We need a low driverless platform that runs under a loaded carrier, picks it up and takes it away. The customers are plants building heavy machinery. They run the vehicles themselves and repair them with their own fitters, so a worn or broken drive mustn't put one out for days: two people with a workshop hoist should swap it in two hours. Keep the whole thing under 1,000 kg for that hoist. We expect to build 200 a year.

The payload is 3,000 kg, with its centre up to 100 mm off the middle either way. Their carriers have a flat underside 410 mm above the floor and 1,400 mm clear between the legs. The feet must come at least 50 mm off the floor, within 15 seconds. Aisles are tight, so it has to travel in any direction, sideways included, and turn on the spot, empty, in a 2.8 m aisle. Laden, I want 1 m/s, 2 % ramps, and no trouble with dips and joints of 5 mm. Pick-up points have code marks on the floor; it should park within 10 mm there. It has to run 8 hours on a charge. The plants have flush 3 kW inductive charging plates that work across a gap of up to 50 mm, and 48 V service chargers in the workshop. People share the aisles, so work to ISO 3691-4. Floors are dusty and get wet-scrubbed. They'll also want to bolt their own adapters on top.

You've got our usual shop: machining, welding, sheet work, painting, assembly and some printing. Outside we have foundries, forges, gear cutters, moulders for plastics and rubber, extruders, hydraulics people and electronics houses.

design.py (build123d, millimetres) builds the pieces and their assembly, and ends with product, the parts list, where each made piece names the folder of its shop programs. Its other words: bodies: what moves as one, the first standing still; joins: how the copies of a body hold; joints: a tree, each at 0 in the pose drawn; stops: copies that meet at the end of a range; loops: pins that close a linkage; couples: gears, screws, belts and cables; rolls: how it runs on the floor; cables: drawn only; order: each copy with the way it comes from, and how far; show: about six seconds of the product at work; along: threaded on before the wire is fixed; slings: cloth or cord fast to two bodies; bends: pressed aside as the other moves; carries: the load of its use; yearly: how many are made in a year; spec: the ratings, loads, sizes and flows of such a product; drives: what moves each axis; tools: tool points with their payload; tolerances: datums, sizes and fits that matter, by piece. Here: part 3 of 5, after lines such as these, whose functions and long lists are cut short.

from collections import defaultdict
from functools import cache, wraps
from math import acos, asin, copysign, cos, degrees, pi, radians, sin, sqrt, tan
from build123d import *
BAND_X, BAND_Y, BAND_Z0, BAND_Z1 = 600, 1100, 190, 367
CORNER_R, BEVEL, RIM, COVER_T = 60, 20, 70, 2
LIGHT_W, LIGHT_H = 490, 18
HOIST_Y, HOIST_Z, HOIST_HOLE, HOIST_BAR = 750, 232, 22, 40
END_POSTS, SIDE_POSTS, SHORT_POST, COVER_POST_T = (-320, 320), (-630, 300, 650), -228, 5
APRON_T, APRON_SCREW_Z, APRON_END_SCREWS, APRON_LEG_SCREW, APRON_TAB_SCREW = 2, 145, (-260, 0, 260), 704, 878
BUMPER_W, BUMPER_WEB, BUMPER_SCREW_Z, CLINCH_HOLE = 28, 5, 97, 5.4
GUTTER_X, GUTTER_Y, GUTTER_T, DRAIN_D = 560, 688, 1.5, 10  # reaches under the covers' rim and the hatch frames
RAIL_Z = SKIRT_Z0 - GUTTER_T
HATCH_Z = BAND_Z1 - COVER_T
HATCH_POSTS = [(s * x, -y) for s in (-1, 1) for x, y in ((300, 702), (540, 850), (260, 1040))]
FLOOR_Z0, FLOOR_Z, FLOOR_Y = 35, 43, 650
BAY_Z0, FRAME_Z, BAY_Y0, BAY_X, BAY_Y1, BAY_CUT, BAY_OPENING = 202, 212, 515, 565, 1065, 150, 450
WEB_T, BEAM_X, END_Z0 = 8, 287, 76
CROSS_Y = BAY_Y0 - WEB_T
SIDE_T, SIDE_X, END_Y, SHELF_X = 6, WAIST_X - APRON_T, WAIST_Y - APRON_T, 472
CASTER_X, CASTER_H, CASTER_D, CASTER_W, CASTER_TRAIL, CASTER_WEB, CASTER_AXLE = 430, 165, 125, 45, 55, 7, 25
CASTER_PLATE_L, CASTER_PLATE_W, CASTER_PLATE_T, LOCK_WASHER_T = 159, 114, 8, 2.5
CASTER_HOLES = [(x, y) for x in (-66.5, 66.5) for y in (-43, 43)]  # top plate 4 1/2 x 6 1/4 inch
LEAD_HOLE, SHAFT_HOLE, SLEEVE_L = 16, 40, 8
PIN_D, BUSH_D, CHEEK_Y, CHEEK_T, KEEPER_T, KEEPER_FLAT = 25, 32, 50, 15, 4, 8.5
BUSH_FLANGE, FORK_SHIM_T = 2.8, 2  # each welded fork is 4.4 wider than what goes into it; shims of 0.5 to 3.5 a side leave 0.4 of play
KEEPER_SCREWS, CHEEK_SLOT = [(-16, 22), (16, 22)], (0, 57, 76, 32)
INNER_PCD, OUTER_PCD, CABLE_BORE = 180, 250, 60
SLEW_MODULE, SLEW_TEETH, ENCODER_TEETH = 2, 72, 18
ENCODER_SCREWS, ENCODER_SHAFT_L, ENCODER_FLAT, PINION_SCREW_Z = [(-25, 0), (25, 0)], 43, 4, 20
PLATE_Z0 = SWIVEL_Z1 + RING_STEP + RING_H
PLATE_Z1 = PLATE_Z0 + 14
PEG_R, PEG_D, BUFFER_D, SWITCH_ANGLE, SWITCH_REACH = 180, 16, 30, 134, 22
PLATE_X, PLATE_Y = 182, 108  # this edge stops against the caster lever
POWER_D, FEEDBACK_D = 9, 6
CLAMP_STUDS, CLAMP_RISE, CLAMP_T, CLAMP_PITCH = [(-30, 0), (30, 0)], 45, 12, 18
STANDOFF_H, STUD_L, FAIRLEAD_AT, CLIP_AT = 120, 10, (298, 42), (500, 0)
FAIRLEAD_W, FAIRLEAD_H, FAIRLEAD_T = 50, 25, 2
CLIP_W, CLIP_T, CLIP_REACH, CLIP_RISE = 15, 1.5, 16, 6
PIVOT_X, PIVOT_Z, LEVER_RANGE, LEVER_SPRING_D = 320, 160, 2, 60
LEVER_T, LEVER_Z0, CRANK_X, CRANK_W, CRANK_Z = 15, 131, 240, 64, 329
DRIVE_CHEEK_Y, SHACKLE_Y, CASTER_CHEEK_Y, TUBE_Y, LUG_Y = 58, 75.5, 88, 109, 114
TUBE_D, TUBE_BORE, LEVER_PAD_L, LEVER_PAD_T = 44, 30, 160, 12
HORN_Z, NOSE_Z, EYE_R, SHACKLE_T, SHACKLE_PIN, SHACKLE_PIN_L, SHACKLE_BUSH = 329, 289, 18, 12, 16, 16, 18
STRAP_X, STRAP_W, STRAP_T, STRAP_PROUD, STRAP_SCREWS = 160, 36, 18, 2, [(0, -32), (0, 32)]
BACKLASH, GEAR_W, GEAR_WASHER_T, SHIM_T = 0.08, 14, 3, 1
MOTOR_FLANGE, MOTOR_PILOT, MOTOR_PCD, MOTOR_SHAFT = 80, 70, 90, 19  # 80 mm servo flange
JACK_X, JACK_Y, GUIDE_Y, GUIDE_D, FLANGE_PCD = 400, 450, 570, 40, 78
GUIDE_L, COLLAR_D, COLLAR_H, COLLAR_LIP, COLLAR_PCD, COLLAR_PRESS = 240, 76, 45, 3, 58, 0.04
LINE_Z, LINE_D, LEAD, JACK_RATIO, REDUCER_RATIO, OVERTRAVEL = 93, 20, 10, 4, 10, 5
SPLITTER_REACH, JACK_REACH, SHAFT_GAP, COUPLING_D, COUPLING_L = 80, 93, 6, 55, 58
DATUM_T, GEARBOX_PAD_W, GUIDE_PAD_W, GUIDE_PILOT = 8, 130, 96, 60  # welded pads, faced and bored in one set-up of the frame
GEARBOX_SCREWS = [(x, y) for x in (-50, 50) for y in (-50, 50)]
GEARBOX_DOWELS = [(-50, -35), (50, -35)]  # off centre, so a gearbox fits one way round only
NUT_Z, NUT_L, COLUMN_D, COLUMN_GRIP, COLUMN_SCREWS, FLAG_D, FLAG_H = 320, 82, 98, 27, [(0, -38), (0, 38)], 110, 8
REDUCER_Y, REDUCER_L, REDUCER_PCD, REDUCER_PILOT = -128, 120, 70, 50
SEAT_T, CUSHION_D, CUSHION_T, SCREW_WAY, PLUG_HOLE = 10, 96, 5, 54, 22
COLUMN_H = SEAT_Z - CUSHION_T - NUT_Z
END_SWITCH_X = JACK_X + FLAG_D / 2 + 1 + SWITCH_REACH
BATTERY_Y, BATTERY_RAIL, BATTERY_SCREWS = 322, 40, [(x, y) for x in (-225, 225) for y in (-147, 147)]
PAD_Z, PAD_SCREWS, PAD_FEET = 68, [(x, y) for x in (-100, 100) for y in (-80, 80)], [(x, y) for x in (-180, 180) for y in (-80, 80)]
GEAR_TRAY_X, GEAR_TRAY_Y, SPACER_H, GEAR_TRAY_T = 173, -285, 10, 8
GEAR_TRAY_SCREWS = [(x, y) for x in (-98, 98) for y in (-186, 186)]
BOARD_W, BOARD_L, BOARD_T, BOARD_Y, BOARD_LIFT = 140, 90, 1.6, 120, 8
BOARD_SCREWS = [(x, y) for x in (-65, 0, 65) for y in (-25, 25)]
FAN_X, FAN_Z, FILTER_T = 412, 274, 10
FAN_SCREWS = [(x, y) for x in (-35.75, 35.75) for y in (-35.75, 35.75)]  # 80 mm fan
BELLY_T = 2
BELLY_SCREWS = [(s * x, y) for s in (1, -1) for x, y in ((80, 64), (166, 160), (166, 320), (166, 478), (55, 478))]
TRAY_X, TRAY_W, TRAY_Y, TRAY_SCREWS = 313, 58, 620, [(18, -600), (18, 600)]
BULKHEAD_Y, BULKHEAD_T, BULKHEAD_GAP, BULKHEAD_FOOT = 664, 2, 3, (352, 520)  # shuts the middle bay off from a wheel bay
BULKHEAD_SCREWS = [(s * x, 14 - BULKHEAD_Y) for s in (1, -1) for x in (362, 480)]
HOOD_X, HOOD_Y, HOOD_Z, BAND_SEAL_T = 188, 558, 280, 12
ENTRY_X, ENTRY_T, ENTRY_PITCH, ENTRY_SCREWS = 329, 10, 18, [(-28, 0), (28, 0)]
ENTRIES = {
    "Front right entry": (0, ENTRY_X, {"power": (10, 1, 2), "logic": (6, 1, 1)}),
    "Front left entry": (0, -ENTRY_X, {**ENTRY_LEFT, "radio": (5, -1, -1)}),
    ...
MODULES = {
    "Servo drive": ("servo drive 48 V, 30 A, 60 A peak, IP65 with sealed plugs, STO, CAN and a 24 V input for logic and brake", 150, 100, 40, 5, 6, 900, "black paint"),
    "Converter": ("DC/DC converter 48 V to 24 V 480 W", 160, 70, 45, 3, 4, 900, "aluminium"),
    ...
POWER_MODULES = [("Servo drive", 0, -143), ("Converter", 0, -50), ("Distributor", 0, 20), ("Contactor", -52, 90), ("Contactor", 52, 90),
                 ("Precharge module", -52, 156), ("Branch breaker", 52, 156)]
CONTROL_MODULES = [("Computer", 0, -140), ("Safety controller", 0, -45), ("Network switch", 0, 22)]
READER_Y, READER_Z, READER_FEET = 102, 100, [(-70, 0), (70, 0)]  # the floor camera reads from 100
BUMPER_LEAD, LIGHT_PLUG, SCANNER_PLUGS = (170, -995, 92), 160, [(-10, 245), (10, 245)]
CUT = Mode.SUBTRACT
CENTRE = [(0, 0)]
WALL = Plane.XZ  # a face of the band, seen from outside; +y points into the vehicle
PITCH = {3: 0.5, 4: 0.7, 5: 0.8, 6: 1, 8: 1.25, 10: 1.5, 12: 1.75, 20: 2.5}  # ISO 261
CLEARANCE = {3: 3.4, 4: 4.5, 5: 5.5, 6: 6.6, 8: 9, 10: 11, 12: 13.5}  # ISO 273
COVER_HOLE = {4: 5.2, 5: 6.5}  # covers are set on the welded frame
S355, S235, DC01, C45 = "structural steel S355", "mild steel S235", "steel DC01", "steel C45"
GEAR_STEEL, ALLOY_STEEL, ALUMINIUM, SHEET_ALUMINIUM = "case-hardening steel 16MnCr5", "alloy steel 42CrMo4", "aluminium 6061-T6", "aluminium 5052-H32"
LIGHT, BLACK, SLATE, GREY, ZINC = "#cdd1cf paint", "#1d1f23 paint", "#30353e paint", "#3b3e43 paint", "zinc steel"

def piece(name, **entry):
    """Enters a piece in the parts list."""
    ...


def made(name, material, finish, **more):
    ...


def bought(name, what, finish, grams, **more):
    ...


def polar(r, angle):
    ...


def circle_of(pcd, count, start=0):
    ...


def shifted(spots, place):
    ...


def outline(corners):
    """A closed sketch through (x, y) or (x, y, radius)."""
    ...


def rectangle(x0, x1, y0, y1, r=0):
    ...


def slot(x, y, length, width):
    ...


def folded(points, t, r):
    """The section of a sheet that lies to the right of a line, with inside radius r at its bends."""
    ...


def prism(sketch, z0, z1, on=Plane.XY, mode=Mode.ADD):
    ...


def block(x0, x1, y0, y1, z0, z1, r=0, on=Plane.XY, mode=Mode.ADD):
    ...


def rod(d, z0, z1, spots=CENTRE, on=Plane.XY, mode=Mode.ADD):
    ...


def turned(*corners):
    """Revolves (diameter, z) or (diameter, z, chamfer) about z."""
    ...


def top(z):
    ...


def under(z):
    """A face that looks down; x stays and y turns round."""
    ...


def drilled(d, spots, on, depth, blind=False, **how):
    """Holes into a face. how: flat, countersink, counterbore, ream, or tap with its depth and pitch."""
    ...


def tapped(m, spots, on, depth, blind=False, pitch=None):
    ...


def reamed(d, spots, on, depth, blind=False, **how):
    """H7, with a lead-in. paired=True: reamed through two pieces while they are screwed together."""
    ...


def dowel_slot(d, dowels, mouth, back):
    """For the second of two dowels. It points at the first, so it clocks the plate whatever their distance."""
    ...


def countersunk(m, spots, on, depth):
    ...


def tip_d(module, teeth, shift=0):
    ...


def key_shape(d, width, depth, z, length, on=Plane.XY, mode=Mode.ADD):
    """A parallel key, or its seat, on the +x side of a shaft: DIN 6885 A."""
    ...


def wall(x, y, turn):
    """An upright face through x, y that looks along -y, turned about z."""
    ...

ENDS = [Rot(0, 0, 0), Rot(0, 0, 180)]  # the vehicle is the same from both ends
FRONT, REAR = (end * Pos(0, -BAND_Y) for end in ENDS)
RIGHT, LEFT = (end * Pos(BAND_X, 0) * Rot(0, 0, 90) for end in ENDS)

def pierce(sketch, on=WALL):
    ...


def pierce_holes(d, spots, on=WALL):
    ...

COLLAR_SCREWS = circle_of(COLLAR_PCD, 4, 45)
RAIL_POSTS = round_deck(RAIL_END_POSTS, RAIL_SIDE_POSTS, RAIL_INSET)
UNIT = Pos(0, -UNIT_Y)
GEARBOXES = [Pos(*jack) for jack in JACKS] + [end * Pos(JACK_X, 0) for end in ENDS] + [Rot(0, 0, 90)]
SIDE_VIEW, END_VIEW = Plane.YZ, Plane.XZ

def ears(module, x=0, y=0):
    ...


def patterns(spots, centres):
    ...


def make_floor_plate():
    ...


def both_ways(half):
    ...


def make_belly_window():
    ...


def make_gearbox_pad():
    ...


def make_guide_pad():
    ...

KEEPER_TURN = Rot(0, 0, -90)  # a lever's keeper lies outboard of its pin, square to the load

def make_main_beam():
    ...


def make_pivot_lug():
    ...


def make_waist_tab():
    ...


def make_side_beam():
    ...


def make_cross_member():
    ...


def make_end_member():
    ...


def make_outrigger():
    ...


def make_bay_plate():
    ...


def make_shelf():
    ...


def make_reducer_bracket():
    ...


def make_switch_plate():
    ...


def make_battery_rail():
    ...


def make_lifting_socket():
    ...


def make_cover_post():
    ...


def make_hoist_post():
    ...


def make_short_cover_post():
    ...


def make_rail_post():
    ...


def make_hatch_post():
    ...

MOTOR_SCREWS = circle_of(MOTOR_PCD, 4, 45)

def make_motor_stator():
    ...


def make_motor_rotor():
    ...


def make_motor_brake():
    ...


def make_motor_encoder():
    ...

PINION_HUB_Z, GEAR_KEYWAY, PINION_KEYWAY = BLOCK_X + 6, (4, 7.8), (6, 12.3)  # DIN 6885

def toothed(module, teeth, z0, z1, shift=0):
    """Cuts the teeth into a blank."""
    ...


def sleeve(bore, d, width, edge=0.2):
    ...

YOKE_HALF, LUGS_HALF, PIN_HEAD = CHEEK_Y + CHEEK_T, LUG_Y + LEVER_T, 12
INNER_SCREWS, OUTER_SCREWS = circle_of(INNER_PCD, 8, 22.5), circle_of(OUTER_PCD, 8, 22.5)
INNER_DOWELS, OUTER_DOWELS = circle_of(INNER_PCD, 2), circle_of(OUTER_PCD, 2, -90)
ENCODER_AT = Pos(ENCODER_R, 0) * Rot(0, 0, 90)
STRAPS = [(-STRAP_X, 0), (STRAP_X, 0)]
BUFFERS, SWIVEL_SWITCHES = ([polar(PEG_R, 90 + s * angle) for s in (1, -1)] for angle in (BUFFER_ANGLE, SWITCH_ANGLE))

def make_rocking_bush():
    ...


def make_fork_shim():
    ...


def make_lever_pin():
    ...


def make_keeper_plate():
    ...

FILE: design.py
@made("Suspension plate", S355, ZINC)
def make_suspension_plate():
    t, dowels = PLATE_Z1 - PLATE_Z0, OUTER_DOWELS[:1] + STRAPS
    with BuildPart() as p:  # the ring's seat is faced flat to 0.05; passes the bay's opening, so the drive unit is changed from below
        prism(both_ways([(124, -162, 20), (PLATE_X, -PLATE_Y, 10), (PLATE_X, PLATE_Y, 6), (50, 144, 40)]), -t, 0)
        rod(CABLE_BORE, -t, 0, mode=CUT)
        rod(50, -t, 0, [polar(78, a) for a in (60, 120, 180, 240, 300)], mode=CUT)  # for greasing the teeth
        reamed(16, shifted(CENTRE, ENCODER_AT), Plane.XY, t)
        drilled(7.8, dowels, Plane.XY, t, countersink=9)
        reamed(8, [(x, -y) for x, y in dowels], under(-t), t)  # square to the faced seat
        dowel_slot(8, OUTER_DOWELS, -t, 0)
        countersunk(10, OUTER_SCREWS, Plane.XY, t)
        drilled(CLEARANCE[8], BUFFERS, Plane.XY, t)
        tapped(12, patterns(STRAP_SCREWS, STRAPS), Plane.XY, t)
        tapped(12, SWIVEL_SWITCHES, Plane.XY, t, pitch=1)
        tapped(5, shifted(ENCODER_SCREWS, ENCODER_AT), Plane.XY, t)
    return p.part


def lever_cheek(inner_arm):
    """The outer arm, whose top stops against the bay plate, the crank, and the given corners of the inner arm."""
    inside, outside, end, tilt = CRANK_X - CRANK_W / 2, CRANK_X + CRANK_W / 2, CASTER_X + LEVER_PAD_L / 2, radians(LEVER_RANGE)
    root, tip = (PIVOT_Z + (BAY_Z0 - PIVOT_Z - (x - PIVOT_X) * sin(tilt)) / cos(tilt) for x in (CASTER_X, end))
    prism(outline([(inside, LEVER_Z0, 28), (PIVOT_X + 30, LEVER_Z0, 60), (end, CASTER_H - 5, 3), (end, tip, 3), (CASTER_X, root), (outside, root, 10),
                   (outside, CRANK_Z, 50), *inner_arm]), 0, LEVER_T)
    rod(TUBE_D + 0.2, 0, LEVER_T, [(PIVOT_X, PIVOT_Z)], mode=CUT)


@made("Drive lever cheek", S355, GREY)
def make_drive_lever_cheek():
    end, horn, sole = -STRAP_X - STRAP_W / 2, HORN_Z + EYE_R, PLATE_Z1 + STRAP_PROUD
    with BuildPart() as p:  # only the straps, faced after welding, bear on the suspension plate
        lever_cheek([(200, CRANK_Z, 60), (40, 305, 12), (16, horn, 16), (-16, horn, 16), (-40, 300, 12), (end, sole + 26, 5), (end, sole),
                     (CRANK_X - CRANK_W / 2, sole, 20)])
        prism(slot(0, NOSE_Z, 38, 18), 0, LEVER_T, mode=CUT)  # the tip of the lower shackle screw swings here
        tapped(12, [(0, HORN_Z)], top(LEVER_T), LEVER_T)
    return p.part


@made("Caster lever cheek", S355, GREY)
def make_caster_lever_cheek():
    with BuildPart() as p:
        lever_cheek([(200, CRANK_Z, 60), (-EYE_R, NOSE_Z + EYE_R - 2, 16), (-EYE_R, NOSE_Z - EYE_R, 16), (CRANK_X - CRANK_W / 2, NOSE_Z - EYE_R, 20)])
        reamed(SHACKLE_BUSH, [(0, NOSE_Z)], top(LEVER_T), LEVER_T)
    return p.part


@made("Pivot tube", S355, GREY)
def make_pivot_tube():
    with BuildPart() as p:
        rod(TUBE_D, -TUBE_Y, TUBE_Y)
        rod(TUBE_BORE, -TUBE_Y, TUBE_Y, mode=CUT)
        for face in (top(TUBE_Y), under(-TUBE_Y)):
            drilled(BUSH_D, CENTRE, face, 30, ream=BUSH_D, countersink=BUSH_D + 1, flat=True)
    return p.part


def lever_pad(half):
    with BuildPart() as p:
        block(-LEVER_PAD_L / 2, LEVER_PAD_L / 2, -half, half, 0, LEVER_PAD_T)
        tapped(10, CASTER_HOLES + CENTRE, top(LEVER_PAD_T), LEVER_PAD_T)
    return p.part


@made("Drive lever pad", S355, GREY)
def make_drive_lever_pad():
    return lever_pad(DRIVE_CHEEK_Y)


@made("Caster lever pad", S355, GREY)
def make_caster_lever_pad():
    return lever_pad(CASTER_CHEEK_Y)


@made("Lever strap", S355, GREY)
def make_lever_strap():
    with BuildPart() as p:
        block(-STRAP_W / 2, STRAP_W / 2, -DRIVE_CHEEK_Y, DRIVE_CHEEK_Y, -STRAP_T, 0)
        drilled(CLEARANCE[12], STRAP_SCREWS, Plane.XY, STRAP_T)
        reamed(8, CENTRE, Plane.XY, STRAP_T)
    return p.part


@bought("Lever spring", "rubber buffer 60 x 25 with stud M10, 70 Shore A, 1.3 kN a mm", "black rubber", 130, material="rubber NR",
        threads=[{"male": True, "d": 10, "pitch": PITCH[10], "from": [0, 0, 0], "to": [0, 0, -10]}])
def make_lever_spring():
    height = BAY_Z0 - CASTER_H - LEVER_PAD_T
    with BuildPart() as p:  # a roll buffer over the caster; on a level floor it just touches the bay plate, and takes no load off the drive wheels
        turned((0, -10), (10, -10, 1), (10, 0), (LEVER_SPRING_D, 0), (LEVER_SPRING_D, height, 2), (0, height))
    return p.part


@made("Shackle", S355, ZINC)
def make_shackle():
    with BuildPart() as p:
        prism(Rot(0, 0, 90) * slot((NOSE_Z + HORN_Z) / 2, 0, HORN_Z - NOSE_Z + 2 * EYE_R, 2 * EYE_R), 0, SHACKLE_T)
        reamed(SHACKLE_BUSH, [(0, HORN_Z)], top(SHACKLE_T), SHACKLE_T)
        tapped(12, [(0, NOSE_Z)], top(SHACKLE_T), SHACKLE_T)
    return p.part


@bought("Shackle bush", "wrapped plain bush ISO 3547, 16 x 18 x 12, PTFE lined", "bronze", 5)
def make_shackle_bush():
    return sleeve(SHACKLE_PIN + 0.02, SHACKLE_BUSH + 0.04, SHACKLE_T)


@bought("Buffer", "rubber-faced buffer 30 x 25 with steel core M8", "black rubber", 50)
def make_buffer():
    with BuildPart() as p:
        turned((0, -25), (BUFFER_D, -25, 2), (BUFFER_D, 0), (0, 0))
        tapped(8, CENTRE, Plane.XY, 13, True)
    return p.part


@bought("Limit switch", "inductive switch M12 x 1, 2 mm on all metals, 24 V, with lock nut", "nickel", 30,
        threads=[{"male": True, "d": 12, "pitch": 1, "from": [0, 0, 0], "to": [0, 0, -SWITCH_REACH]}])
def make_limit_switch():
    with BuildPart() as p:
        rod(12, -SWITCH_REACH, 20)
        prism(outline(circle_of(19, 6)), 0, 4)
    return p.part


ENCODER = "absolute multiturn safety encoder 36 mm, shaft 10 with flat, 24 V, CANopen Safety"


@bought("Swivel encoder", ENCODER, "#2f5f9a paint", 150)
def make_swivel_encoder():
    with BuildPart() as p:
        prism(slot(0, 0, 64, 36), 0, 4)
        rod(36, 4, 36)
        rod(15.97, -6, 0)
        rod(10.1, -6, 20, mode=CUT)
        rod(16, 9.9, 20.1, mode=CUT)
        rod(12, 15, 30, [(0, 26)], WALL)
        rod(CLEARANCE[5], 0, 4, ENCODER_SCREWS, mode=CUT)
    return p.part


@bought("Encoder shaft", ENCODER, "steel", 40)
def make_encoder_shaft():
    z = PINION_SCREW_Z - ENCODER_SHAFT_L
    with BuildPart() as p:
        turned((0, -ENCODER_SHAFT_L), (9.98, -ENCODER_SHAFT_L, 0.5), (9.98, 10), (15, 10), (15, 20), (0, 20))
        block(-5, 5, -5, -ENCODER_FLAT, z - 3, z + 3, mode=CUT)  # the flat's ends keep the set screw
    return p.part


@made("Encoder pinion", "brass C360", "brass")
def make_encoder_pinion():
    tip = tip_d(SLEW_MODULE, ENCODER_TEETH)
    with BuildPart() as p:
        turned((10, 0, 0.5), (tip, 0), (tip, GEAR_W), (30, GEAR_W), (30, 26, 0.5), (10, 26, 0.5))
        toothed(SLEW_MODULE, ENCODER_TEETH, 0, GEAR_W)
        tapped(5, [(0, PINION_SCREW_Z)], WALL.offset(15), 13)
    return p.part


def grommet(hole, t, bore):
    with BuildPart() as p:
        turned((bore, -t - 2, 1), (hole + 3, -t - 2), (hole + 3, -t), (hole, -t), (hole, 0), (hole + 8, 0), (hole + 8, 3), (bore, 3, 2))
    return p.part


@bought("Grommet", "rubber grommet 60 x 14", "black rubber", 18, material="rubber EPDM")
def make_grommet():
    return grommet(CABLE_BORE, PLATE_Z1 - PLATE_Z0, 54)


@bought("Bay grommet", "rubber grommet 16 x 10", "black rubber", 3, material="rubber EPDM")
def make_bay_grommet():
    return grommet(LEAD_HOLE, FRAME_Z - BAY_Z0, 10)


@bought("End grommet", "rubber grommet 16 x 8", "black rubber", 3, material="rubber EPDM")
def make_end_grommet():
    return grommet(LEAD_HOLE, WEB_T, 10)


@bought("Side grommet", "rubber grommet 40 x 6", "black rubber", 15, material="rubber EPDM")
def make_side_grommet():
    return grommet(SHAFT_HOLE, SIDE_T, 10)


@bought("Cheek grommet", "oval rubber grommet 76 x 32 x 15", "black rubber", 8, material="rubber EPDM")
def make_cheek_grommet():
    x, y, length, width = CHEEK_SLOT
    with BuildPart() as p:
        prism(slot(*CHEEK_SLOT), 0, CHEEK_T)
        for z in (-1.5, CHEEK_T):
            prism(slot(x, y, length + 3, width + 3), z, z + 1.5)
        prism(slot(x, y, length - 3, width - 3), -1.5, CHEEK_T + 1.5, mode=CUT)
    return p.part


def stud_thread(m, root, tip):
    return {"male": True, "d": m, "pitch": PITCH[m], "from": [0, 0, root], "to": [0, 0, tip]}


@bought("Clamp standoff", "steel hexagon standoff M5 x 45 with two studs", ZINC, 22, threads=[stud_thread(5, 0, -STUD_L), stud_thread(5, CLAMP_RISE, CLAMP_RISE + STUD_L)])
def make_clamp_standoff():
    with BuildPart() as p:
        turned((0, -STUD_L), (5, -STUD_L, 0.5), (5, CLAMP_RISE + STUD_L, 0.5), (0, CLAMP_RISE + STUD_L))
        prism(outline(circle_of(8 / cos(radians(30)), 6)), 0, CLAMP_RISE)
    return p.part

@bought("Bay standoff", "steel hexagon standoff M6 x 120, male and female", ZINC, 80, threads=[stud_thread(6, 0, -STUD_L)])
def make_bay_standoff():
    with BuildPart() as p:
        turned((0, -STUD_L), (6, -STUD_L, 0.6), (6, 0), (0, 0))
        prism(outline(circle_of(10 / cos(radians(30)), 6, 30)), 0, STANDOFF_H)
        tapped(6, CENTRE, top(STANDOFF_H), STUD_L + 2, True)
    return p.part


@bought("Cable clamp", "split strain relief clamp 36 x 36 with two ears, rubber inserts for 2 x 9 and 2 x 6", "black plastic", 25)
def make_cable_clamp():
    half = CLAMP_PITCH / 2
    with BuildPart() as p:  # its own screws draw its halves onto the inserts; it is drawn shut and as one
        block(-CLAMP_PITCH, CLAMP_PITCH, -CLAMP_PITCH, CLAMP_PITCH, 0, CLAMP_T, 4)
        prism(slot(0, 0, 78, 18), 0, EAR_T)
        rod(CLEARANCE[5], 0, EAR_T, CLAMP_STUDS, mode=CUT)
        for d, hand in ((POWER_D, -1), (FEEDBACK_D, 1)):
            rod(d, 0, CLAMP_T, [(s * half, s * hand * half) for s in (1, -1)], mode=CUT)
    return p.part


@bought("Fairlead", "nylon cable guide ring 50 x 25 with slit and fixing tab", "white plastic", 4)
def make_fairlead():
    half, t, y = FAIRLEAD_W / 2, FAIRLEAD_T, -FAIRLEAD_AT[1]
    with BuildPart() as p:  # the cables slide and turn in it, above the bay's fixed leads
        block(y - half - t, y + half + t, 0, FAIRLEAD_H + 2 * t, -CLIP_W / 2, CLIP_W / 2, 5 + t, SIDE_VIEW)
        block(y - half, y + half, t, FAIRLEAD_H + t, -CLIP_W / 2, CLIP_W / 2, 5, SIDE_VIEW, CUT)
        fillet([edge for face in p.faces().filter_by(Axis.X) for edge in face.inner_wires()[0].edges()], 1.5)
        block(-CLIP_W / 2, CLIP_W / 2, y + half - 5, 8, 0, t)
        block(-CLIP_W, CLIP_W, y - 1, y + 1, FAIRLEAD_H, FAIRLEAD_H + 2 * t, mode=CUT)
        rod(CLEARANCE[6], 0, t, mode=CUT)
    return p.part


def cable_clip(d, y, z):
    """Its eye lies at y and its tab at z."""
    with BuildPart() as p:  # the screw draws the tab's two leaves together and squeezes the lining; it is drawn shut
        block(-CLIP_W / 2, CLIP_W / 2, *sorted((y, copysign(7, -y))), z, z + CLIP_T)
        rod(d + 4, -CLIP_W / 2, CLIP_W / 2, [(y, CLIP_RISE)], SIDE_VIEW)
        rod(d, -CLIP_W / 2, CLIP_W / 2, [(y, CLIP_RISE)], SIDE_VIEW, CUT)
        rod(CLEARANCE[6], z, z + CLIP_T, mode=CUT)
    return p.part


@bought("Power cable clip", "rubber-lined steel P-clip DIN 3016, 9 x 15", ZINC, 8)
def make_power_cable_clip():
    return cable_clip(POWER_D, -CLIP_REACH, 0)


@bought("Encoder cable clip", "rubber-lined steel P-clip DIN 3016, 6 x 15", ZINC, 7)
def make_encoder_cable_clip():
    return cable_clip(FEEDBACK_D, CLIP_REACH, CLIP_T)


# ---------------------------------------------------------------- Lift

JACK = "ball screw jack 40 x 10, bevel gearbox 4:1 with through shaft, 25 kN, with safety nut and wipers"
SPLITTER = "bevel gearbox 1:1, T-shaped, shafts 20, 60 Nm, 120 Nm peak"
REDUCER = "planetary reducer 10:1, size 80, 75 Nm, 120 Nm peak"
FOOT_Z = FLOOR_Z + DATUM_T - LINE_Z  # the gearboxes are drawn about their shafts
CROSS_SHAFT_L, SIDE_SHAFT_L = JACK_X - 2 * (SPLITTER_REACH + SHAFT_GAP), JACK_Y - SPLITTER_REACH - JACK_REACH - 2 * SHAFT_GAP
LINE_KEY, KEY_L, KEY_INSET = (LINE_D, 6, 3.5), 22, 14
ALONG_Y, ALONG_X = Plane((0, 0, 0), (0, 0, 1), (0, 1, 0)), Plane((0, 0, 0), (0, 0, 1), (1, 0, 0))  # keys upward
SCREW_TOP = NUT_Z + 22 + OVERTRAVEL - LINE_Z


def gearbox_foot():
    block(-60, 60, -60, 60, FOOT_Z, FOOT_Z + 12, 10)
    rod(CLEARANCE[8], FOOT_Z, FOOT_Z + 12, GEARBOX_SCREWS, mode=CUT)
    rod(6, FOOT_Z, FOOT_Z + 12, GEARBOX_DOWELS, mode=CUT)


@bought("Jack housing", JACK, "#4d6a8a paint", 3400)
def make_jack_housing():
    with BuildPart() as p:
        gearbox_foot()
        turned((0, FOOT_Z + 12), (104, FOOT_Z + 12), (104, 32, 4), (76, 32), (76, 40, 2), (0, 40))
        rod(52, -58, 58, on=ALONG_Y)
        rod(40.1, 16, 40, mode=CUT)
        rod(67, 15.9, 28.1, mode=CUT)
        rod(LINE_D + 0.1, -58, 58, on=ALONG_Y, mode=CUT)
        rod(33, -33.1, 33.1, on=ALONG_Y, mode=CUT)
    return p.part


@bought("Jack input", JACK, "steel", 550)
def make_jack_input():
    with BuildPart() as p:  # driven at either end, so all four jacks face the same way and lift alike
        rod(LINE_D, -JACK_REACH, JACK_REACH, on=ALONG_Y)
        rod(31.6, 18, 33, on=ALONG_Y)  # bevel pinion
        rod(26, -33, -25, on=ALONG_Y)
        for s in (1, -1):
            key_shape(*LINE_KEY, s * (JACK_REACH - KEY_INSET), KEY_L, ALONG_Y)
    return p.part


@bought("Ball screw", JACK, "steel", 2300)
def make_ball_screw():
    with BuildPart() as p:  # with its bevel wheel and the upper stop collar
        turned((0, 16), (66, 16), (66, 28), (40, 28), (40, SCREW_TOP - 12), (48, SCREW_TOP - 12), (48, SCREW_TOP, 1), (0, SCREW_TOP))
    return p.part


@bought("Ball nut", JACK, "steel", 1700)
def make_ball_nut():
    with BuildPart() as p:  # DIN 69051, with the safety nut beneath
        turned((40.1, -NUT_L), (60, -NUT_L, 1), (60, 15 - NUT_L), (54, 15 - NUT_L), (54, 17 - NUT_L), (63, 17 - NUT_L), (63, -14), (93, -14, 1), (93, 0, 1),
               (62.95, 0), (62.95, 10, 1), (40.1, 10))
        tapped(8, circle_of(FLANGE_PCD, 4, 45), Plane.XY, 14)
    return p.part


@bought("Splitter housing", SPLITTER, "#4d6a8a paint", 2200)
def make_splitter_housing():
    with BuildPart() as p:
        gearbox_foot()
        block(-41, 41, -41, 41, FOOT_Z + 12, 41, 6)
        rod(56, -48, 48, on=ALONG_Y)
        rod(56, -48, 0, on=ALONG_X)
        rod(LINE_D + 0.1, -48, 48, on=ALONG_Y, mode=CUT)
        rod(LINE_D + 0.1, -48, 0, on=ALONG_X, mode=CUT)
        rod(42, -20.1, 20.1, on=ALONG_Y, mode=CUT)
        rod(38, -33.1, 0, on=ALONG_X, mode=CUT)
    return p.part


@bought("Splitter output", SPLITTER, "steel", 600)
def make_splitter_output():
    with BuildPart() as p:
        rod(LINE_D, -SPLITTER_REACH, SPLITTER_REACH, on=ALONG_Y)
        rod(40, -20, 20, on=ALONG_Y)
        for s in (1, -1):
            key_shape(*LINE_KEY, s * (SPLITTER_REACH - KEY_INSET), KEY_L, ALONG_Y)
    return p.part


@bought("Splitter input", SPLITTER, "steel", 250)
def make_splitter_input():
    with BuildPart() as p:
        rod(LINE_D, -SPLITTER_REACH, -33, on=ALONG_X)
        rod(36, -33, -20.2, on=ALONG_X)
        key_shape(*LINE_KEY, KEY_INSET - SPLITTER_REACH, KEY_L, ALONG_X)
    return p.part


@bought("Reducer housing", REDUCER, "aluminium", 2200)
def make_reducer_housing():
    half = MOTOR_FLANGE / 2
    with BuildPart() as p:
        rod(MOTOR_FLANGE, 25 - REDUCER_L, 0)
        rod(REDUCER_PILOT - 0.03, 0, 3)
        block(-half, half, -half, half, -REDUCER_L, 25 - REDUCER_L, 6)
        rod(MOTOR_PILOT, -REDUCER_L, 4 - REDUCER_L, mode=CUT)
        rod(32.1, -REDUCER_L, -70, mode=CUT)
        rod(61, -78.1, -29.9, mode=CUT)
        rod(LINE_D + 0.1, -30, 3, mode=CUT)
        tapped(6, circle_of(REDUCER_PCD, 4, 45), Plane.XY, 14, True)
        tapped(6, MOTOR_SCREWS, under(-REDUCER_L), 13, True)
    return p.part


@bought("Reducer output", REDUCER, "steel", 800)
def make_reducer_output():
    end = -REDUCER_Y - SPLITTER_REACH - SHAFT_GAP
    with BuildPart() as p:
        turned((0, -70), (60, -70), (60, -30), (LINE_D, -30), (LINE_D, end, 0.5), (0, end))
        key_shape(*LINE_KEY, end - KEY_INSET, KEY_L)
    return p.part


@bought("Reducer input", REDUCER, "steel", 200)
def make_reducer_input():
    w, depth = PINION_KEYWAY
    with BuildPart() as p:
        turned((MOTOR_SHAFT, 6 - REDUCER_L), (32, 6 - REDUCER_L), (32, -78), (44, -78), (44, -70.1), (0, -70.1), (0, 36 - REDUCER_L), (MOTOR_SHAFT, 36 - REDUCER_L))
        block(0, depth, -w / 2, w / 2, -REDUCER_L, 36 - REDUCER_L, mode=CUT)
        block(-17, 0, -0.75, 0.75, -REDUCER_L, 30 - REDUCER_L, mode=CUT)  # clamp hub
    return p.part


@bought("Coupling", "jaw coupling size 24, 55 x 58, clamp hubs, bores 20 with keyway, 60 Nm, 120 Nm peak", "aluminium", 290)
def make_coupling():
    half = COUPLING_L / 2
    with BuildPart() as p:
        turned((LINE_D, -half, 0.5), (COUPLING_D, -half, 1), (COUPLING_D, -9), (52, -9), (52, 9), (COUPLING_D, 9), (COUPLING_D, half, 1), (LINE_D, half, 0.5))
        block(0, 12.8, -3, 3, -half, half, mode=CUT)
        for s in (1, -1):
            block(-21, 0, -0.75, 0.75, *sorted((s * 12, s * half)), mode=CUT)
    return p.part


def link_shaft(length):
    with BuildPart() as p:
        turned((0, 0), (LINE_D, 0, 1), (LINE_D, length, 1), (0, length))
        for z in (KEY_INSET, length - KEY_INSET):
            key_shape(*LINE_KEY, z, KEY_L, mode=CUT)
    return p.part


@made("Cross shaft", C45, "blackened steel")
def make_cross_shaft():
    return link_shaft(CROSS_SHAFT_L)


@made("Side shaft", C45, "blackened steel")
def make_side_shaft():
    return link_shaft(SIDE_SHAFT_L)


@bought("Shaft key", "parallel key DIN 6885 A 6 x 6 x 22", "steel", 6)
def make_shaft_key():
    with BuildPart() as p:
        key_shape(*LINE_KEY, 0, KEY_L)
    return p.part


@made("Lift column", "aluminium 7075-T6", "aluminium")
def make_lift_column():
    with BuildPart() as p:
        turned((63, 0, 1), (FLAG_D, 0, 0.5), (FLAG_D, FLAG_H, 0.5), (COLUMN_D, FLAG_H), (COLUMN_D, COLUMN_H, 1), (50, COLUMN_H), (50, 10.5), (63, 10.5))
        drilled(14, circle_of(FLANGE_PCD, 4, 45), top(COLUMN_H), COLUMN_H - COLUMN_GRIP, flat=True)
        drilled(CLEARANCE[8], circle_of(FLANGE_PCD, 4, 45), under(0), COLUMN_GRIP)
        tapped(8, COLUMN_SCREWS, top(COLUMN_H), 16, True)
    return p.part


@made("Deck cushion", "rubber NR", "black rubber")
def make_deck_cushion():
    with BuildPart() as p:  # 60 Shore A, 1.5 MPa laden; it gives to the deck's slope and spread, so the nut takes thrust alone
        rod(CUSHION_D, 0, CUSHION_T)
        rod(SCREW_WAY, 0, CUSHION_T, mode=CUT)
        rod(10, 0, CUSHION_T, COLUMN_SCREWS, mode=CUT)
    return p.part


@made("Guide rod", "hardened shaft steel", "chrome")
def make_guide_rod():
    with BuildPart() as p:
        turned((0, -GUIDE_L), (GUIDE_D, -GUIDE_L, 1), (GUIDE_D, 0, 1), (0, 0))
    return p.part


@made("Guide collar", C45, "blackened steel")
def make_guide_collar():
    bore, hub, lip = GUIDE_D - COLLAR_PRESS, GUIDE_D + 18, GUIDE_D - 6
    with BuildPart() as p:  # shrunk onto the rod; four M8 at 25 kN keep it shut to 1200 Nm, against 550 from the deck's bow and a hard stop
        turned((lip, 0, 0.5), (COLLAR_D, 0, 0.5), (COLLAR_D, -28, 1), (hub, -28), (hub, -COLLAR_H, 1), (bore, -COLLAR_H, 1), (bore, -COLLAR_LIP), (lip, -COLLAR_LIP))
        tapped(8, COLLAR_SCREWS, Plane.XY, 18, True)
    return p.part


@bought("Guide bushing", "self-aligning ball bushing 40 x 60 x 80 with flange, 0.5 degrees", "steel", 1100)
def make_guide_bushing():
    with BuildPart() as p:
        turned((GUIDE_D + 0.04, -54), (GUIDE_PILOT - 0.03, -54, 1), (GUIDE_PILOT - 0.03, 0), (96, 0), (96, 13, 1), (60, 13), (60, 26, 1), (GUIDE_D + 0.04, 26, 1))
        rod(CLEARANCE[8], 0, 13, circle_of(FLANGE_PCD, 4, 45), mode=CUT)
    return p.part


# ---------------------------------------------------------------- Supply and controls

EAR_T, PLUG_H = 3, 8
BATTERY_PLUGS = [(x, -150, 165) for x in (200, 160, 110, -160, 60)]  # plus, minus, charger, CAN, wake
PAD_PLUG = (-60, -140, -15)


def plug_x(module, k):
    _, length, _, _, plugs, *_ = MODULES[module]
    return (k + 0.5) * length / plugs - length / 2


def module_maker(name):
    what, length, width, height, plugs, ribs, grams, finish = MODULES[name]

    @bought(name, what, finish, grams)
    def make_module():
        with BuildPart() as p:
            block(-length / 2, length / 2, -width / 2, width / 2, 0, height, 4)
            block(-length / 2 - 16, length / 2 + 16, -12, 12, 0, EAR_T, 4)
            rod(CLEARANCE[5], 0, EAR_T, ears(name), mode=CUT)
            rod(min(16, length / plugs - 1), height, height + PLUG_H, [(plug_x(name, k), 0) for k in range(plugs)])
            for y in (s * (13 + k * (width / 2 - 15) / ribs) for s in (1, -1) for k in range(ribs)):
                block(-length / 2, length / 2, y - 1, y + 1, height - 8, height, mode=CUT)
        return p.part
    return make_module


MAKE_MODULE = {name: module_maker(name) for name in MODULES}


@bought("Battery", "lithium iron phosphate battery 48 V 100 Ah with BMS protection, wake input, thermistor and fused outlets", "#38506e paint", 46000)
def make_battery():
    with BuildPart() as p:
        block(-240, 240, -132, 132, 0, 200, 8)
        block(-243, 243, -135, 135, 186, 204, 10)
        block(-240, 240, -159, 159, 0, 4, 8)
        rod(CLEARANCE[8], 0, 4, BATTERY_SCREWS, mode=CUT)
        rod(24, 130, -BATTERY_PLUGS[0][1], [(x, z) for x, _, z in BATTERY_PLUGS], WALL)
        for x in (-150, 150):
            block(x - 15, x + 15, -55, 55, 190, 204, 8, mode=CUT)  # grips
    return p.part


@bought("Charging pad", "inductive charging receiver coil 3 kW", "#26282c plastic", 4200)
def make_charging_pad():
    x, y, z = PAD_PLUG
    with BuildPart() as p:
        block(-125, 125, -120, 120, FLOOR_Z0 - PAD_Z, 0, 20)
        rod(18, 118, -y, [(x, z)], WALL)
        tapped(6, PAD_SCREWS, Plane.XY, 12, True)
    return p.part


@made("Pad bracket", SHEET_ALUMINIUM, "aluminium")
def make_pad_bracket():
    rise = PAD_Z - FLOOR_Z
    with BuildPart() as p:
        prism(folded([(195, 0), (150, 0), (150, rise), (-150, rise), (-150, 0), (-195, 0)], 3, 4), -100, 100, END_VIEW)
        rod(CLEARANCE[6], 0, rise + 3, PAD_SCREWS + PAD_FEET, mode=CUT)
    return p.part


@made("Floor camera bridge", S235, BLACK)
def make_floor_camera_bridge():
    rise = READER_Z - FLOOR_Z - 3
    with BuildPart() as p:
        prism(folded([(82, 0), (54, 0), (54, rise), (-54, rise), (-54, 0), (-82, 0)], 3, 3), -30, 30, END_VIEW)
        rod(44, rise, rise + 3, mode=CUT)
        rod(CLEARANCE[5], 0, rise + 3, ears("Floor camera") + READER_FEET, mode=CUT)
    return p.part


def gear_tray(modules):
    block(-109, 109, -198, 198, -GEAR_TRAY_T, 0, 8)
    rod(CLEARANCE[6], -GEAR_TRAY_T, 0, GEAR_TRAY_SCREWS, mode=CUT)
    tapped(5, [spot for module in modules for spot in ears(*module)], Plane.XY, GEAR_TRAY_T)


@made("Power plate", SHEET_ALUMINIUM, "aluminium")
def make_power_plate():
    with BuildPart() as p:
        gear_tray(POWER_MODULES)
    return p.part


@made("Control plate", SHEET_ALUMINIUM, "aluminium")
def make_control_plate():
    with BuildPart() as p:
        gear_tray(CONTROL_MODULES)
        tapped(3, shifted(BOARD_SCREWS, Pos(0, BOARD_Y)), Plane.XY, GEAR_TRAY_T)
    return p.part


@made("IO board", "FR4", "green plastic")
def make_io_board():
    with BuildPart() as p:
        block(-BOARD_W / 2, BOARD_W / 2, -BOARD_L / 2, BOARD_L / 2, 0, BOARD_T)
        rod(3.2, 0, BOARD_T, BOARD_SCREWS, mode=CUT)
    return p.part


@made("Cable tray", "galvanised steel DX51D", ZINC)
def make_cable_tray():
    half = TRAY_W / 2
    with BuildPart() as p:
        prism(folded([(half, 16), (half, 0), (-half, 0), (-half, 16)], 1.5, 1.5), -TRAY_Y, TRAY_Y, END_VIEW)
        rod(CLEARANCE[5], 0, 2, TRAY_SCREWS, mode=CUT)
        rod(8, 0, 2, [(x, y) for x in (-15, 15) for y in range(-450, 451, 150)], mode=CUT)  # for cable ties
    return p.part


@bought("Fan", "fan 80 x 25 with finger guards, 24 V 3 W", "black plastic", 90)
def make_fan():
    with BuildPart() as p:
        block(-40, 40, -40, 40, 0, 25, 4)
        rod(76, 0, 25, mode=CUT)
        with Locations((0, 0, 0.75), (0, 0, 24.25)), GridLocations(7, 0, 9, 1):
            Box(1.5, 80, 1.5)
        rod(32, 1.5, 23)
        with Locations((0, 0, 12.5)), PolarLocations(27, 7):
            Box(24, 18, 1.2, rotation=(50, 0, 0))
        rod(CLEARANCE[4], 0, 25, FAN_SCREWS, mode=CUT)
    return p.part


@bought("Fan filter", "filter frame for an 80 mm fan, with snap-on grille and washable mat, IP54", "black plastic", 40)
def make_fan_filter():
    with BuildPart() as p:
        block(-43, 43, -43, 43, 0, FILTER_T, 4)
        rod(78, 0, FILTER_T - 2, mode=CUT)  # room of the mat
        with Locations((0, 0, FILTER_T - 1)), GridLocations(0, 8, 1, 7):
            Box(72, 6, 2, mode=CUT)
        rod(CLEARANCE[4], 0, FILTER_T, FAN_SCREWS, mode=CUT)
    return p.part


BULKHEAD = wall(0, -BULKHEAD_Y - BULKHEAD_T, 0)  # its face in the wheel bay
VENTS = [(FAN_X, FAN_Z), (-FAN_X, FAN_Z)]


def bay_section(inset):
    """The room over the bay plate: between the cover on one side and a cover post on the other, under rim and gutter."""
    right, roof, step, low = BAND_X - COVER_T - inset, HATCH_Z - inset, GUTTER_X + inset, RAIL_Z - inset
    left, bevel = right - COVER_POST_T, BAND_X + BAND_Z1 - BEVEL - (COVER_T + inset) * sqrt(2)
    ear = [(bevel - roof, roof), (step, roof), (step, low)]
    return outline([(-left, FRAME_Z), (right, FRAME_Z), (right, bevel - right), *ear, *[(-x, z) for x, z in ear[::-1]], (-left, bevel - left)])


def bulkhead(n):
    entries, t = [(x, FAN_Z) for end, x, _ in ENTRIES.values() if end == n], BULKHEAD_T
    with BuildPart() as p:
        prism(bay_section(BULKHEAD_GAP), -t, 0, BULKHEAD)
        for x0, x1 in (sorted(s * x for x in BULKHEAD_FOOT) for s in (1, -1)):
            pierce(rectangle(x0 - t, x1 + t, FRAME_Z, FRAME_Z + 2.5 * t), BULKHEAD)  # bend reliefs
            prism(folded([(24 - BULKHEAD_Y, FRAME_Z), (-BULKHEAD_Y - t, FRAME_Z), (-BULKHEAD_Y - t, FRAME_Z + 4 * t)], t, t), x0, x1, SIDE_VIEW)
        rod(COVER_HOLE[5], FRAME_Z, FRAME_Z + t, BULKHEAD_SCREWS, mode=CUT)
        pierce(rectangle(-HOOD_X, HOOD_X, BAY_Z0, HOOD_Z, t), BULKHEAD)
        pierce_holes(76, VENTS, BULKHEAD)
        pierce_holes(CLEARANCE[4], patterns(FAN_SCREWS, VENTS) + patterns(ENTRY_SCREWS, entries), BULKHEAD)
        for x, z in entries:
            pierce(rectangle(x - ENTRY_PITCH, x + ENTRY_PITCH, z - 1.5 * ENTRY_PITCH, z + 2.5 * ENTRY_PITCH, 3), BULKHEAD)
    return p.part


@made("Front bulkhead", SHEET_ALUMINIUM, "aluminium")
def make_front_bulkhead():
    return bulkhead(0)


@made("Rear bulkhead", SHEET_ALUMINIUM, "aluminium")
def make_rear_bulkhead():
    return bulkhead(1)


@made("Splash hood", SHEET_ALUMINIUM, "aluminium")
def make_splash_hood():
    t = BULKHEAD_T
    with BuildPart() as p:  # covers the part of the wheels' opening that lies behind the bulkhead
        prism(folded([(HOOD_X, FRAME_Z), (HOOD_X, HOOD_Z), (-HOOD_X, HOOD_Z), (-HOOD_X, FRAME_Z)], t, t), HOOD_Y + t, BULKHEAD_Y, END_VIEW)
        prism(folded([(-HOOD_Y, FRAME_Z), (-HOOD_Y, HOOD_Z), (-BULKHEAD_Y, HOOD_Z)], t, t), t - HOOD_X, HOOD_X - t, SIDE_VIEW)  # corners welded shut
    return p.part


@bought("Bulkhead seal", "push-on edge seal 4 x 8 for 2 mm sheet, EPDM foam, 1.6 m", "black rubber", 25, material="foam")
def make_bulkhead_seal():
    with BuildPart() as p:
        prism(bay_section(-1), -BULKHEAD_T - 1, 1, BULKHEAD)
        prism(bay_section(BULKHEAD_GAP + 4), -BULKHEAD_T - 1, 1, BULKHEAD, CUT)
        prism(bay_section(BULKHEAD_GAP), -BULKHEAD_T, 0, BULKHEAD, CUT)
    return p.part


def entry_hole(name, cable):
    _, x, ways = ENTRIES[name]
    _, column, row = ways[cable]
    return copysign(ENTRY_PITCH / 2, x) * column, ENTRY_PITCH * row


def entry_maker(name):
    ways = ENTRIES[name][2]

    @bought(name, "split cable entry frame 68 x 108, IP54, with grommets for " + ", ".join(str(d) for d, _, _ in ways.values()), "black plastic", 80)
    def make_entry():
        with BuildPart() as p:
            block(-34, 34, -54, 54, 0, ENTRY_T, 4)
            rod(CLEARANCE[4], 0, ENTRY_T, ENTRY_SCREWS, mode=CUT)
            for cable, (d, _, _) in ways.items():
                rod(d + 0.2, 0, ENTRY_T, [entry_hole(name, cable)], mode=CUT)
        return p.part
    return make_entry


MAKE_ENTRY = {name: entry_maker(name) for name in ENTRIES}


@made("Band seal", "foam", "black rubber")
def make_band_seal():
    t = BAND_SEAL_T
    with BuildPart() as p:  # closed-cell EPDM; a dust seal between the frame's edge and a side cover, squeezed by 1 only so as not to bow it
        block(-BULKHEAD_Y - BULKHEAD_T, BULKHEAD_Y + BULKHEAD_T, COVER_T - 1, BAND_X - BAY_X, 0, t)
        for u in SIDE_POSTS:
            block(u - 18, u + 18, 0, COVER_T + COVER_POST_T, 0, t, mode=CUT)
        block(-LIGHT_W / 2, LIGHT_W / 2, 0, 10.5, 0, t, mode=CUT)  # light strip and its plug
        block(LIGHT_PLUG - 10, LIGHT_PLUG + 10, 0, 19, 0, t, mode=CUT)
    return p.part


@bought("Antenna", "WLAN puck antenna 44 x 14 with hollow stud M8", "black plastic", 60, threads=[{"male": True, "d": 8, "pitch": 1.25, "from": [0, 0, 0], "to": [0, 0, -14]}])
def make_antenna():
    with BuildPart() as p:  # hangs over the open waist, outside the steel and above the scan plane
        turned((0, -14), (8, -14), (8, 0), (44, 0), (44, 14, 5), (0, 14))
    return p.part


@bought("Plate spacer", "spacer 6.4 x 14 x 10", "aluminium", 4)
def make_plate_spacer():
    return sleeve(6.4, 14, SPACER_H)


@bought("Board spacer", "spacer 3.2 x 6 x 8", "white plastic", 0.3)
def make_board_spacer():
    return sleeve(3.2, 6, BOARD_LIFT)


# ---------------------------------------------------------------- Fasteners
# Screws are grade 10.9. Those without a lock nut or lock washer are set with thread locker, which also seals the through holes of
# the greased gearboxes, whose flanges take liquid sealant; these films are not drawn or listed as joins

CAP_HEADS = {3: (5.5, 2.5), 4: (7, 3), 5: (8.5, 4), 6: (10, 5), 8: (13, 6), 10: (16, 8), 12: (18, 10)}  # head, key


def hexagon_socket(flats, z, depth):
    prism(outline(circle_of(flats / cos(radians(30)), 6)), z - depth, z, mode=CUT)


@cache
def cap_screw(m, length):
    @piece(f"Cap screw M{m}x{length}", bought=f"ISO4762 M{m}x{length}")
    def make_cap_screw():
        head, key = CAP_HEADS[m]
        with BuildPart() as p:
            turned((0, -length), (m, -length, 0.1 * m), (m, 0), (head, 0), (head, m, 0.1 * m), (0, m))
            hexagon_socket(key, m, 0.55 * m)
        return p.part
    return make_cap_screw


@cache
def button_screw(m, length, name="Button screw", finish=ZINC):
    @piece(f"{name} M{m}x{length}", bought=f"ISO7380 M{m}x{length}", finish=finish)
    def make_button_screw():
        with BuildPart() as p:
            turned((0, -length), (m, -length, 0.1 * m), (m, 0), (1.9 * m, 0), (1.9 * m, 0.1 * m), (1.5 * m, 0.35 * m), (0.8 * m, 0.55 * m), (0, 0.55 * m))
            hexagon_socket(0.6 * m, 0.55 * m, 0.35 * m)
        return p.part
    return make_button_screw


def cover_screw(m, length):
    return button_screw(m, length, "Cover screw", LIGHT)


@cache
def flat_screw(m, length):
    @piece(f"Countersunk screw M{m}x{length}", bought=f"ISO10642 M{m}x{length}", finish="blackened steel")
    def make_flat_screw():
        with BuildPart() as p:
            turned((0, -length), (m, -length, 0.1 * m), (m, -0.62 * m), (2.24 * m, 0), (0, 0))
            hexagon_socket(0.62 * m, 0, 0.44 * m)
        return p.part
    return make_flat_screw


@cache
def set_screw(m, length):
    @piece(f"Set screw M{m}x{length}", bought=f"ISO4026 M{m}x{length}")
    def make_set_screw():
        with BuildPart() as p:
            turned((0, -length), (m, -length, 0.12 * m), (m, 0), (0, 0))
            hexagon_socket(m / 2, 0, m / 2)
        return p.part
    return make_set_screw


SHOULDER_SCREWS = {10: (8, 13, 16, 7, 5), 16: (12, 18, 24, 11, 8)}  # thread, its length, head, its height, key


@cache
def shoulder_screw(d, length):
    m, thread, head, height, key = SHOULDER_SCREWS[d]
    grams = round(0.0062 * (head ** 2 * height + d ** 2 * length + m ** 2 * thread))

    @bought(f"Shoulder screw {d}x{length}", f"shoulder screw ISO 7379, {d} x {length}, M{m}", "blackened steel", grams,
            threads=[{"male": True, "d": m, "pitch": PITCH[m], "from": [0, 0, -length], "to": [0, 0, -length - thread]}])
    def make_shoulder_screw():
        with BuildPart() as p:
            turned((0, -length - thread), (m, -length - thread, 0.1 * m), (m, -length), (d - 0.03, -length), (d - 0.03, 0), (head, 0), (head, height, 1), (0, height))
            hexagon_socket(key, height, height / 2)
        return p.part
    return make_shoulder_screw


@cache
def dowel(d, length):
    @piece(f"Dowel {d}x{length}", bought=f"ISO2338 {d}x{length}")
    def make_dowel():
        with BuildPart() as p:
            turned((0, 0), (d, 0, 0.1 * d), (d, length, 0.1 * d), (0, length))
        return p.part
    return make_dowel


@piece("Clinch nut", bought="CLINCH M4")
def make_clinch_nut():
    with BuildPart() as p:
        turned((4, -0.9), (CLINCH_HOLE, -0.9), (CLINCH_HOLE, 0), (7.9, 0), (7.9, 2), (4, 2))
    return p.part


def lock_nut(m, flats, hexagon, height):
    with BuildPart() as p:
        prism(outline(circle_of(flats / cos(radians(30)), 6)), 0, hexagon)
        rod(flats - 0.5, hexagon, height)
        rod(m, 0, height, mode=CUT)
    return p.part


@piece("Lock nut M4", bought="ISO10511 M4")
def make_lock_nut_m4():
    return lock_nut(4, 7, 3.2, 5)


@piece("Lock nut M5", bought="ISO7040 M5")
def make_lock_nut_m5():
    return lock_nut(5, 8, 4.7, 6.2)


@bought("Lock washer", "wedge-locking washer pair 10.7 x 16.6 x 2.5", ZINC, 2.2)
def make_lock_washer():
    return sleeve(10.7, 16.6, LOCK_WASHER_T)


# ---------------------------------------------------------------- Where each copy goes, in the order of assembly

UP, DOWN = Vector(0, 0, 1), Vector(0, 0, -1)
FLIP = Rot(180, 0, 0)
PLACES = defaultdict(list)
bodies = defaultdict(list, chassis=[])
order, joins, joints, stops, couples, loops, drives, wheels, slings, bends = ([] for _ in range(10))


def way(place, x=0, y=0, z=1):
    return (place * Pos(x, y, z)).position - place.position


def xyz(v):
    return [round(c, 5) + 0.0 for c in v]


def point(place, *local):
    return xyz((place * Pos(*local)).position)


def at(place, spots, z=0, turn=Location()):
    return [place * Pos(x, y, z) * turn for x, y in spots]


def on_face(face, spots, depth=0):
    return at(face * WALL.location, spots, -depth)


def copy_of(make, place, body):
    PLACES[make].append(place)
    bodies[body].append(f"{make.name}-{len(PLACES[make])}")
    return bodies[body][-1]


def step(steps, names, *moves):
    """moves lead from the place outward."""
    steps.append({"put": names, "path": [xyz(m) for m in moves]} if len(moves) > 1 else
                 {"put": names, "from": xyz(moves[0].normalized()), "travel": round(moves[0].length)})


def fit(steps, make, places, body="chassis", travel=60, moves=(), **joined):
    """Puts copies in along their own z, or by the given moves. joined: the kind of join, and the copies that it goes to."""
    names, lots = [], defaultdict(list)
    for place in places if isinstance(places, list) else [places]:
        names.append(copy_of(make, place, body))
        lots[tuple(tuple(xyz(m)) for m in moves or [way(place) * travel])].append(names[-1])
    for path, lot in lots.items():
        step(steps, lot, *map(Vector, path))
    joins.extend([name, other, kind] for kind, others in joined.items() for other in others for name in names)
    return names


def fit_unit(steps, parts, *moves):
    """The parts of a bought unit go in together."""
    names = [copy_of(*part) for part in parts]
    step(steps, names, *moves)
    return names


def fit_group(steps, name, group, *moves):
    steps.append({"group": name, "steps": group})
    step(steps, ["@" + name], *moves)


def joint(name, on, place, kind="hinge", **more):
    """A body of the same name moves about, or along, the z of place."""
    joints.append({"name": name, "type": kind, "on": on, "moves": name, "at": xyz(place.position), "axis": xyz(way(place)), **more})
    return name


def couple(follows, drive, ratio, between, **more):
    couples.append({"follows": follows, "drive": drive, "ratio": ratio, "between": between, **more})


def fit_motor(steps, place, body, rotor, turn, *moves):
    parts = [(make_motor_stator, place, body), (make_motor_rotor, place * Rot(0, 0, turn), rotor), (make_motor_brake, place, body), (make_motor_encoder, place, body)]
    return fit_unit(steps, parts, *moves)[:2]


DROP = [UP * 450]


def pivots(unit):
    """Of the drive lever and of the caster lever."""
    return [unit * side * Pos(PIVOT_X, 0, PIVOT_Z) * END_VIEW.location for side in ENDS]

def weld_frame():
    """MIG welds in a fixture; then the pads are faced, the holes made and the frame powder coated."""
    floor = fit(order, make_floor_plate, Pos(0, 0, FLOOR_Z))
    fit(order, make_gearbox_pad, [box * Pos(0, 0, FLOOR_Z) for box in GEARBOXES], weld=floor)
    fit(order, make_reducer_bracket, Pos(0, REDUCER_Y + WEB_T, LINE_Z) * END_VIEW.location, moves=DROP, weld=floor)
    fit(order, make_battery_rail, [Pos(x, BATTERY_Y, FLOOR_Z + BATTERY_RAIL / 2) for x, _ in BATTERY_SCREWS[::2]], moves=DROP, weld=floor)
    beams = fit(order, make_main_beam, [end * Pos(BEAM_X, 0) * SIDE_VIEW.location for end in ENDS], moves=DROP, weld=floor)
    crosses = fit(order, make_cross_member, [end * Pos(0, -CROSS_Y) * END_VIEW.location for end in ENDS], moves=DROP, weld=floor + beams)
    sides = []
    for end, beam in zip(ENDS, beams):
        x = (BEAM_X + WEB_T + SIDE_X - SIDE_T) / 2
        ribs = fit(order, make_outrigger, [end * Pos(x, y) * END_VIEW.location for y in (WEB_T - FLOOR_Y, FLOOR_Y)], moves=DROP, weld=floor + [beam])
        sides += fit(order, make_side_beam, end * Pos(SIDE_X - SIDE_T, 0) * SIDE_VIEW.location, moves=DROP, weld=floor + ribs)
    bays = []
    for end, cross in zip(ENDS, crosses):
        member = fit(order, make_end_member, end * Pos(0, WEB_T - END_Y) * END_VIEW.location, moves=DROP, weld=beams)
        lugs = []
        for pivot in pivots(end * UNIT):
            lugs += fit(order, make_pivot_lug, [pivot * Pos(0, 0, z) for z in (LUG_Y, -LUGS_HALF)], moves=DROP, weld=[beams[pivot.position.X < 0]])
        bays += fit(order, make_bay_plate, end * Pos(0, 0, FRAME_Z), moves=DROP, weld=beams + sides + member + lugs + [cross])
        fit(order, make_guide_pad, at(end, [(x, -GUIDE_Y) for x in (JACK_X, -JACK_X)], FRAME_Z), weld=bays[-1:])
        fit(order, make_waist_tab, [end * wall(s * (SIDE_X - SIDE_T), -APRON_TAB_SCREW, s * 90).location for s in (1, -1)], weld=bays[-1:])
    shelves = [fit(order, make_shelf, end * Pos(0, 0, FRAME_Z), moves=DROP, weld=[side] + bays)[0] for end, side in zip(ENDS, sides)]
    fit(order, make_switch_plate, Pos(END_SWITCH_X, -JACK_Y) * SIDE_VIEW.location, moves=DROP, weld=shelves[:1])

    def stand(make, places, moves=DROP, also=()):
        for place in places:
            x, y, _ = place.position
            name = fit(order, make, place, moves=moves, weld=[shelves[x < 0] if abs(y) < BAY_Y0 else bays[y > 0], *also])
        return name

    for face in (RIGHT, LEFT):
        for u in (-HOIST_Y, HOIST_Y):
            socket = stand(make_lifting_socket, on_face(face, [(u, HOIST_Z)], COVER_T))
            stand(make_hoist_post, [face * Pos(u, 0)], [way(face, 0, -100, 0)], socket)
        stand(make_cover_post, [face * Pos(u, 0) for u in SIDE_POSTS])
        stand(make_short_cover_post, [face * Pos(SHORT_POST, 0)])
    stand(make_cover_post, [face * Pos(u, 0) for face in (FRONT, REAR) for u in END_POSTS])
    stand(make_rail_post, at(Pos(), RAIL_POSTS, FRAME_Z))
    stand(make_hatch_post, [place for end in ENDS for place in at(end, HATCH_POSTS, FRAME_Z)])


def close_belly():
    belly = Pos(0, 0, FLOOR_Z0)
    fit(order, make_belly_window, belly, travel=-60)
    fit(order, button_screw(4, 8), at(belly, BELLY_SCREWS, -BELLY_T, FLIP))


def weld_lever(name, base, make_cheek, cheek_y, make_pad):
    """Two cheeks on a tube, with the caster's pad between them; bored and tapped after welding. Gives the steps, the cheeks and the tube."""
    steps, side = [], base * END_VIEW.location
    tube = fit(steps, make_pivot_tube, side * Pos(PIVOT_X, PIVOT_Z), name)
    cheeks = [fit(steps, make_cheek, side * Pos(0, 0, z), name, out, weld=tube)[0] for z, out in ((cheek_y, 80), (-cheek_y - LEVER_T, -80))]
    fit(steps, make_pad, base * Pos(CASTER_X, 0, CASTER_H), name, weld=cheeks)
    return steps, cheeks, tube


def fit_shims(steps, pin, half, body):
    """Against both cheeks of a fork, before its pin goes in."""
    fit(steps, make_fork_shim, [pin * Pos(0, 0, z) for z in (half - FORK_SHIM_T, -half)], body, moves=[DOWN * 200])


def fit_levers(name, unit):
    """The levers go down through the bay's opening and then outward under its plate. Gives their bodies."""
    drive_pivot, caster_pivot = pivots(unit)
    inward, side = way(unit, -230, 0, 0), unit * END_VIEW.location
    drive = joint(f"{name} suspension", "chassis", drive_pivot, range=[-LEVER_RANGE, LEVER_RANGE], holds_by="load")
    other = joint(f"{name} caster lever", "chassis", caster_pivot)
    shackle = joint(f"{name} shackle", drive, side * Pos(0, HORN_Z))
    loops.append({"between": [shackle, other], "at": point(side, 0, NOSE_Z, 0), "axis": xyz(way(side))})

    caster_steps, caster_cheeks, caster_tube = weld_lever(other, unit * ENDS[1], make_caster_lever_cheek, CASTER_CHEEK_Y, make_caster_lever_pad)
    drive_steps, drive_cheeks, drive_tube = weld_lever(drive, unit, make_drive_lever_cheek, DRIVE_CHEEK_Y, make_drive_lever_pad)
    fit(drive_steps, make_lever_strap, at(unit, STRAPS, PLATE_Z1, FLIP), drive, -100, weld=drive_cheeks)
    faces = [unit * turn * END_VIEW.location for turn in ENDS]
    for face, cheek in zip(faces, caster_cheeks[::-1]):
        fit(caster_steps, make_shackle_bush, face * Pos(0, NOSE_Z, CASTER_CHEEK_Y), other, press=[cheek])
    for body, steps, tube, pivot, turn, moves in ((other, caster_steps, caster_tube, caster_pivot, ENDS[1], [-inward, *DROP]),
                                                  (drive, drive_steps, drive_tube, drive_pivot, ENDS[0], [inward, UP * 84, inward * -0.3, *DROP])):
        fit(steps, make_rocking_bush, [pivot * Pos(0, 0, TUBE_Y), pivot * FLIP * Pos(0, 0, TUBE_Y)], body, press=tube)
        spring = fit(steps, make_lever_spring, unit * turn * Pos(CASTER_X, 0, CASTER_H + LEVER_PAD_T), body)
        bends.append(spring + [f"Bay plate-{len(loops)}"])
        fit_group(order, body, steps, *moves)
        fit_shims(order, pivot, LUG_Y, "chassis")
        pin = Location(pivot.position, side.orientation) * turn * KEEPER_TURN
        fit(order, make_lever_pin, pin, travel=420)
        fit(order, make_keeper_plate, pin * Pos(0, 0, LUGS_HALF), moves=[DOWN * 200])
        fit(order, cap_screw(6, 16), at(pin, KEEPER_SCREWS, LUGS_HALF + KEEPER_T), travel=200)
    for face in faces:
        group = []
        link = fit(group, make_shackle, face * Pos(0, 0, SHACKLE_Y), shackle)
        fit(group, make_shackle_bush, face * Pos(0, HORN_Z, SHACKLE_Y), shackle, press=link)
        fit_group(order, f"bushed {link[0]}", group, UP * 150)
        for body, z, shoulder in ((drive, HORN_Z, DRIVE_CHEEK_Y + LEVER_T), (shackle, NOSE_Z, SHACKLE_Y + SHACKLE_T)):
            fit(order, shoulder_screw(SHACKLE_PIN, SHACKLE_PIN_L), face * Pos(0, z, shoulder + SHACKLE_PIN_L), body)
    stops.append({"joint": drive, "at": LEVER_RANGE, "between": [drive_cheeks[0], f"Bay plate-{len(loops)}"]})
    stops.append({"joint": drive, "at": -LEVER_RANGE, "between": [f"Suspension plate-{len(loops)}", caster_cheeks[0]]})
    return drive, other
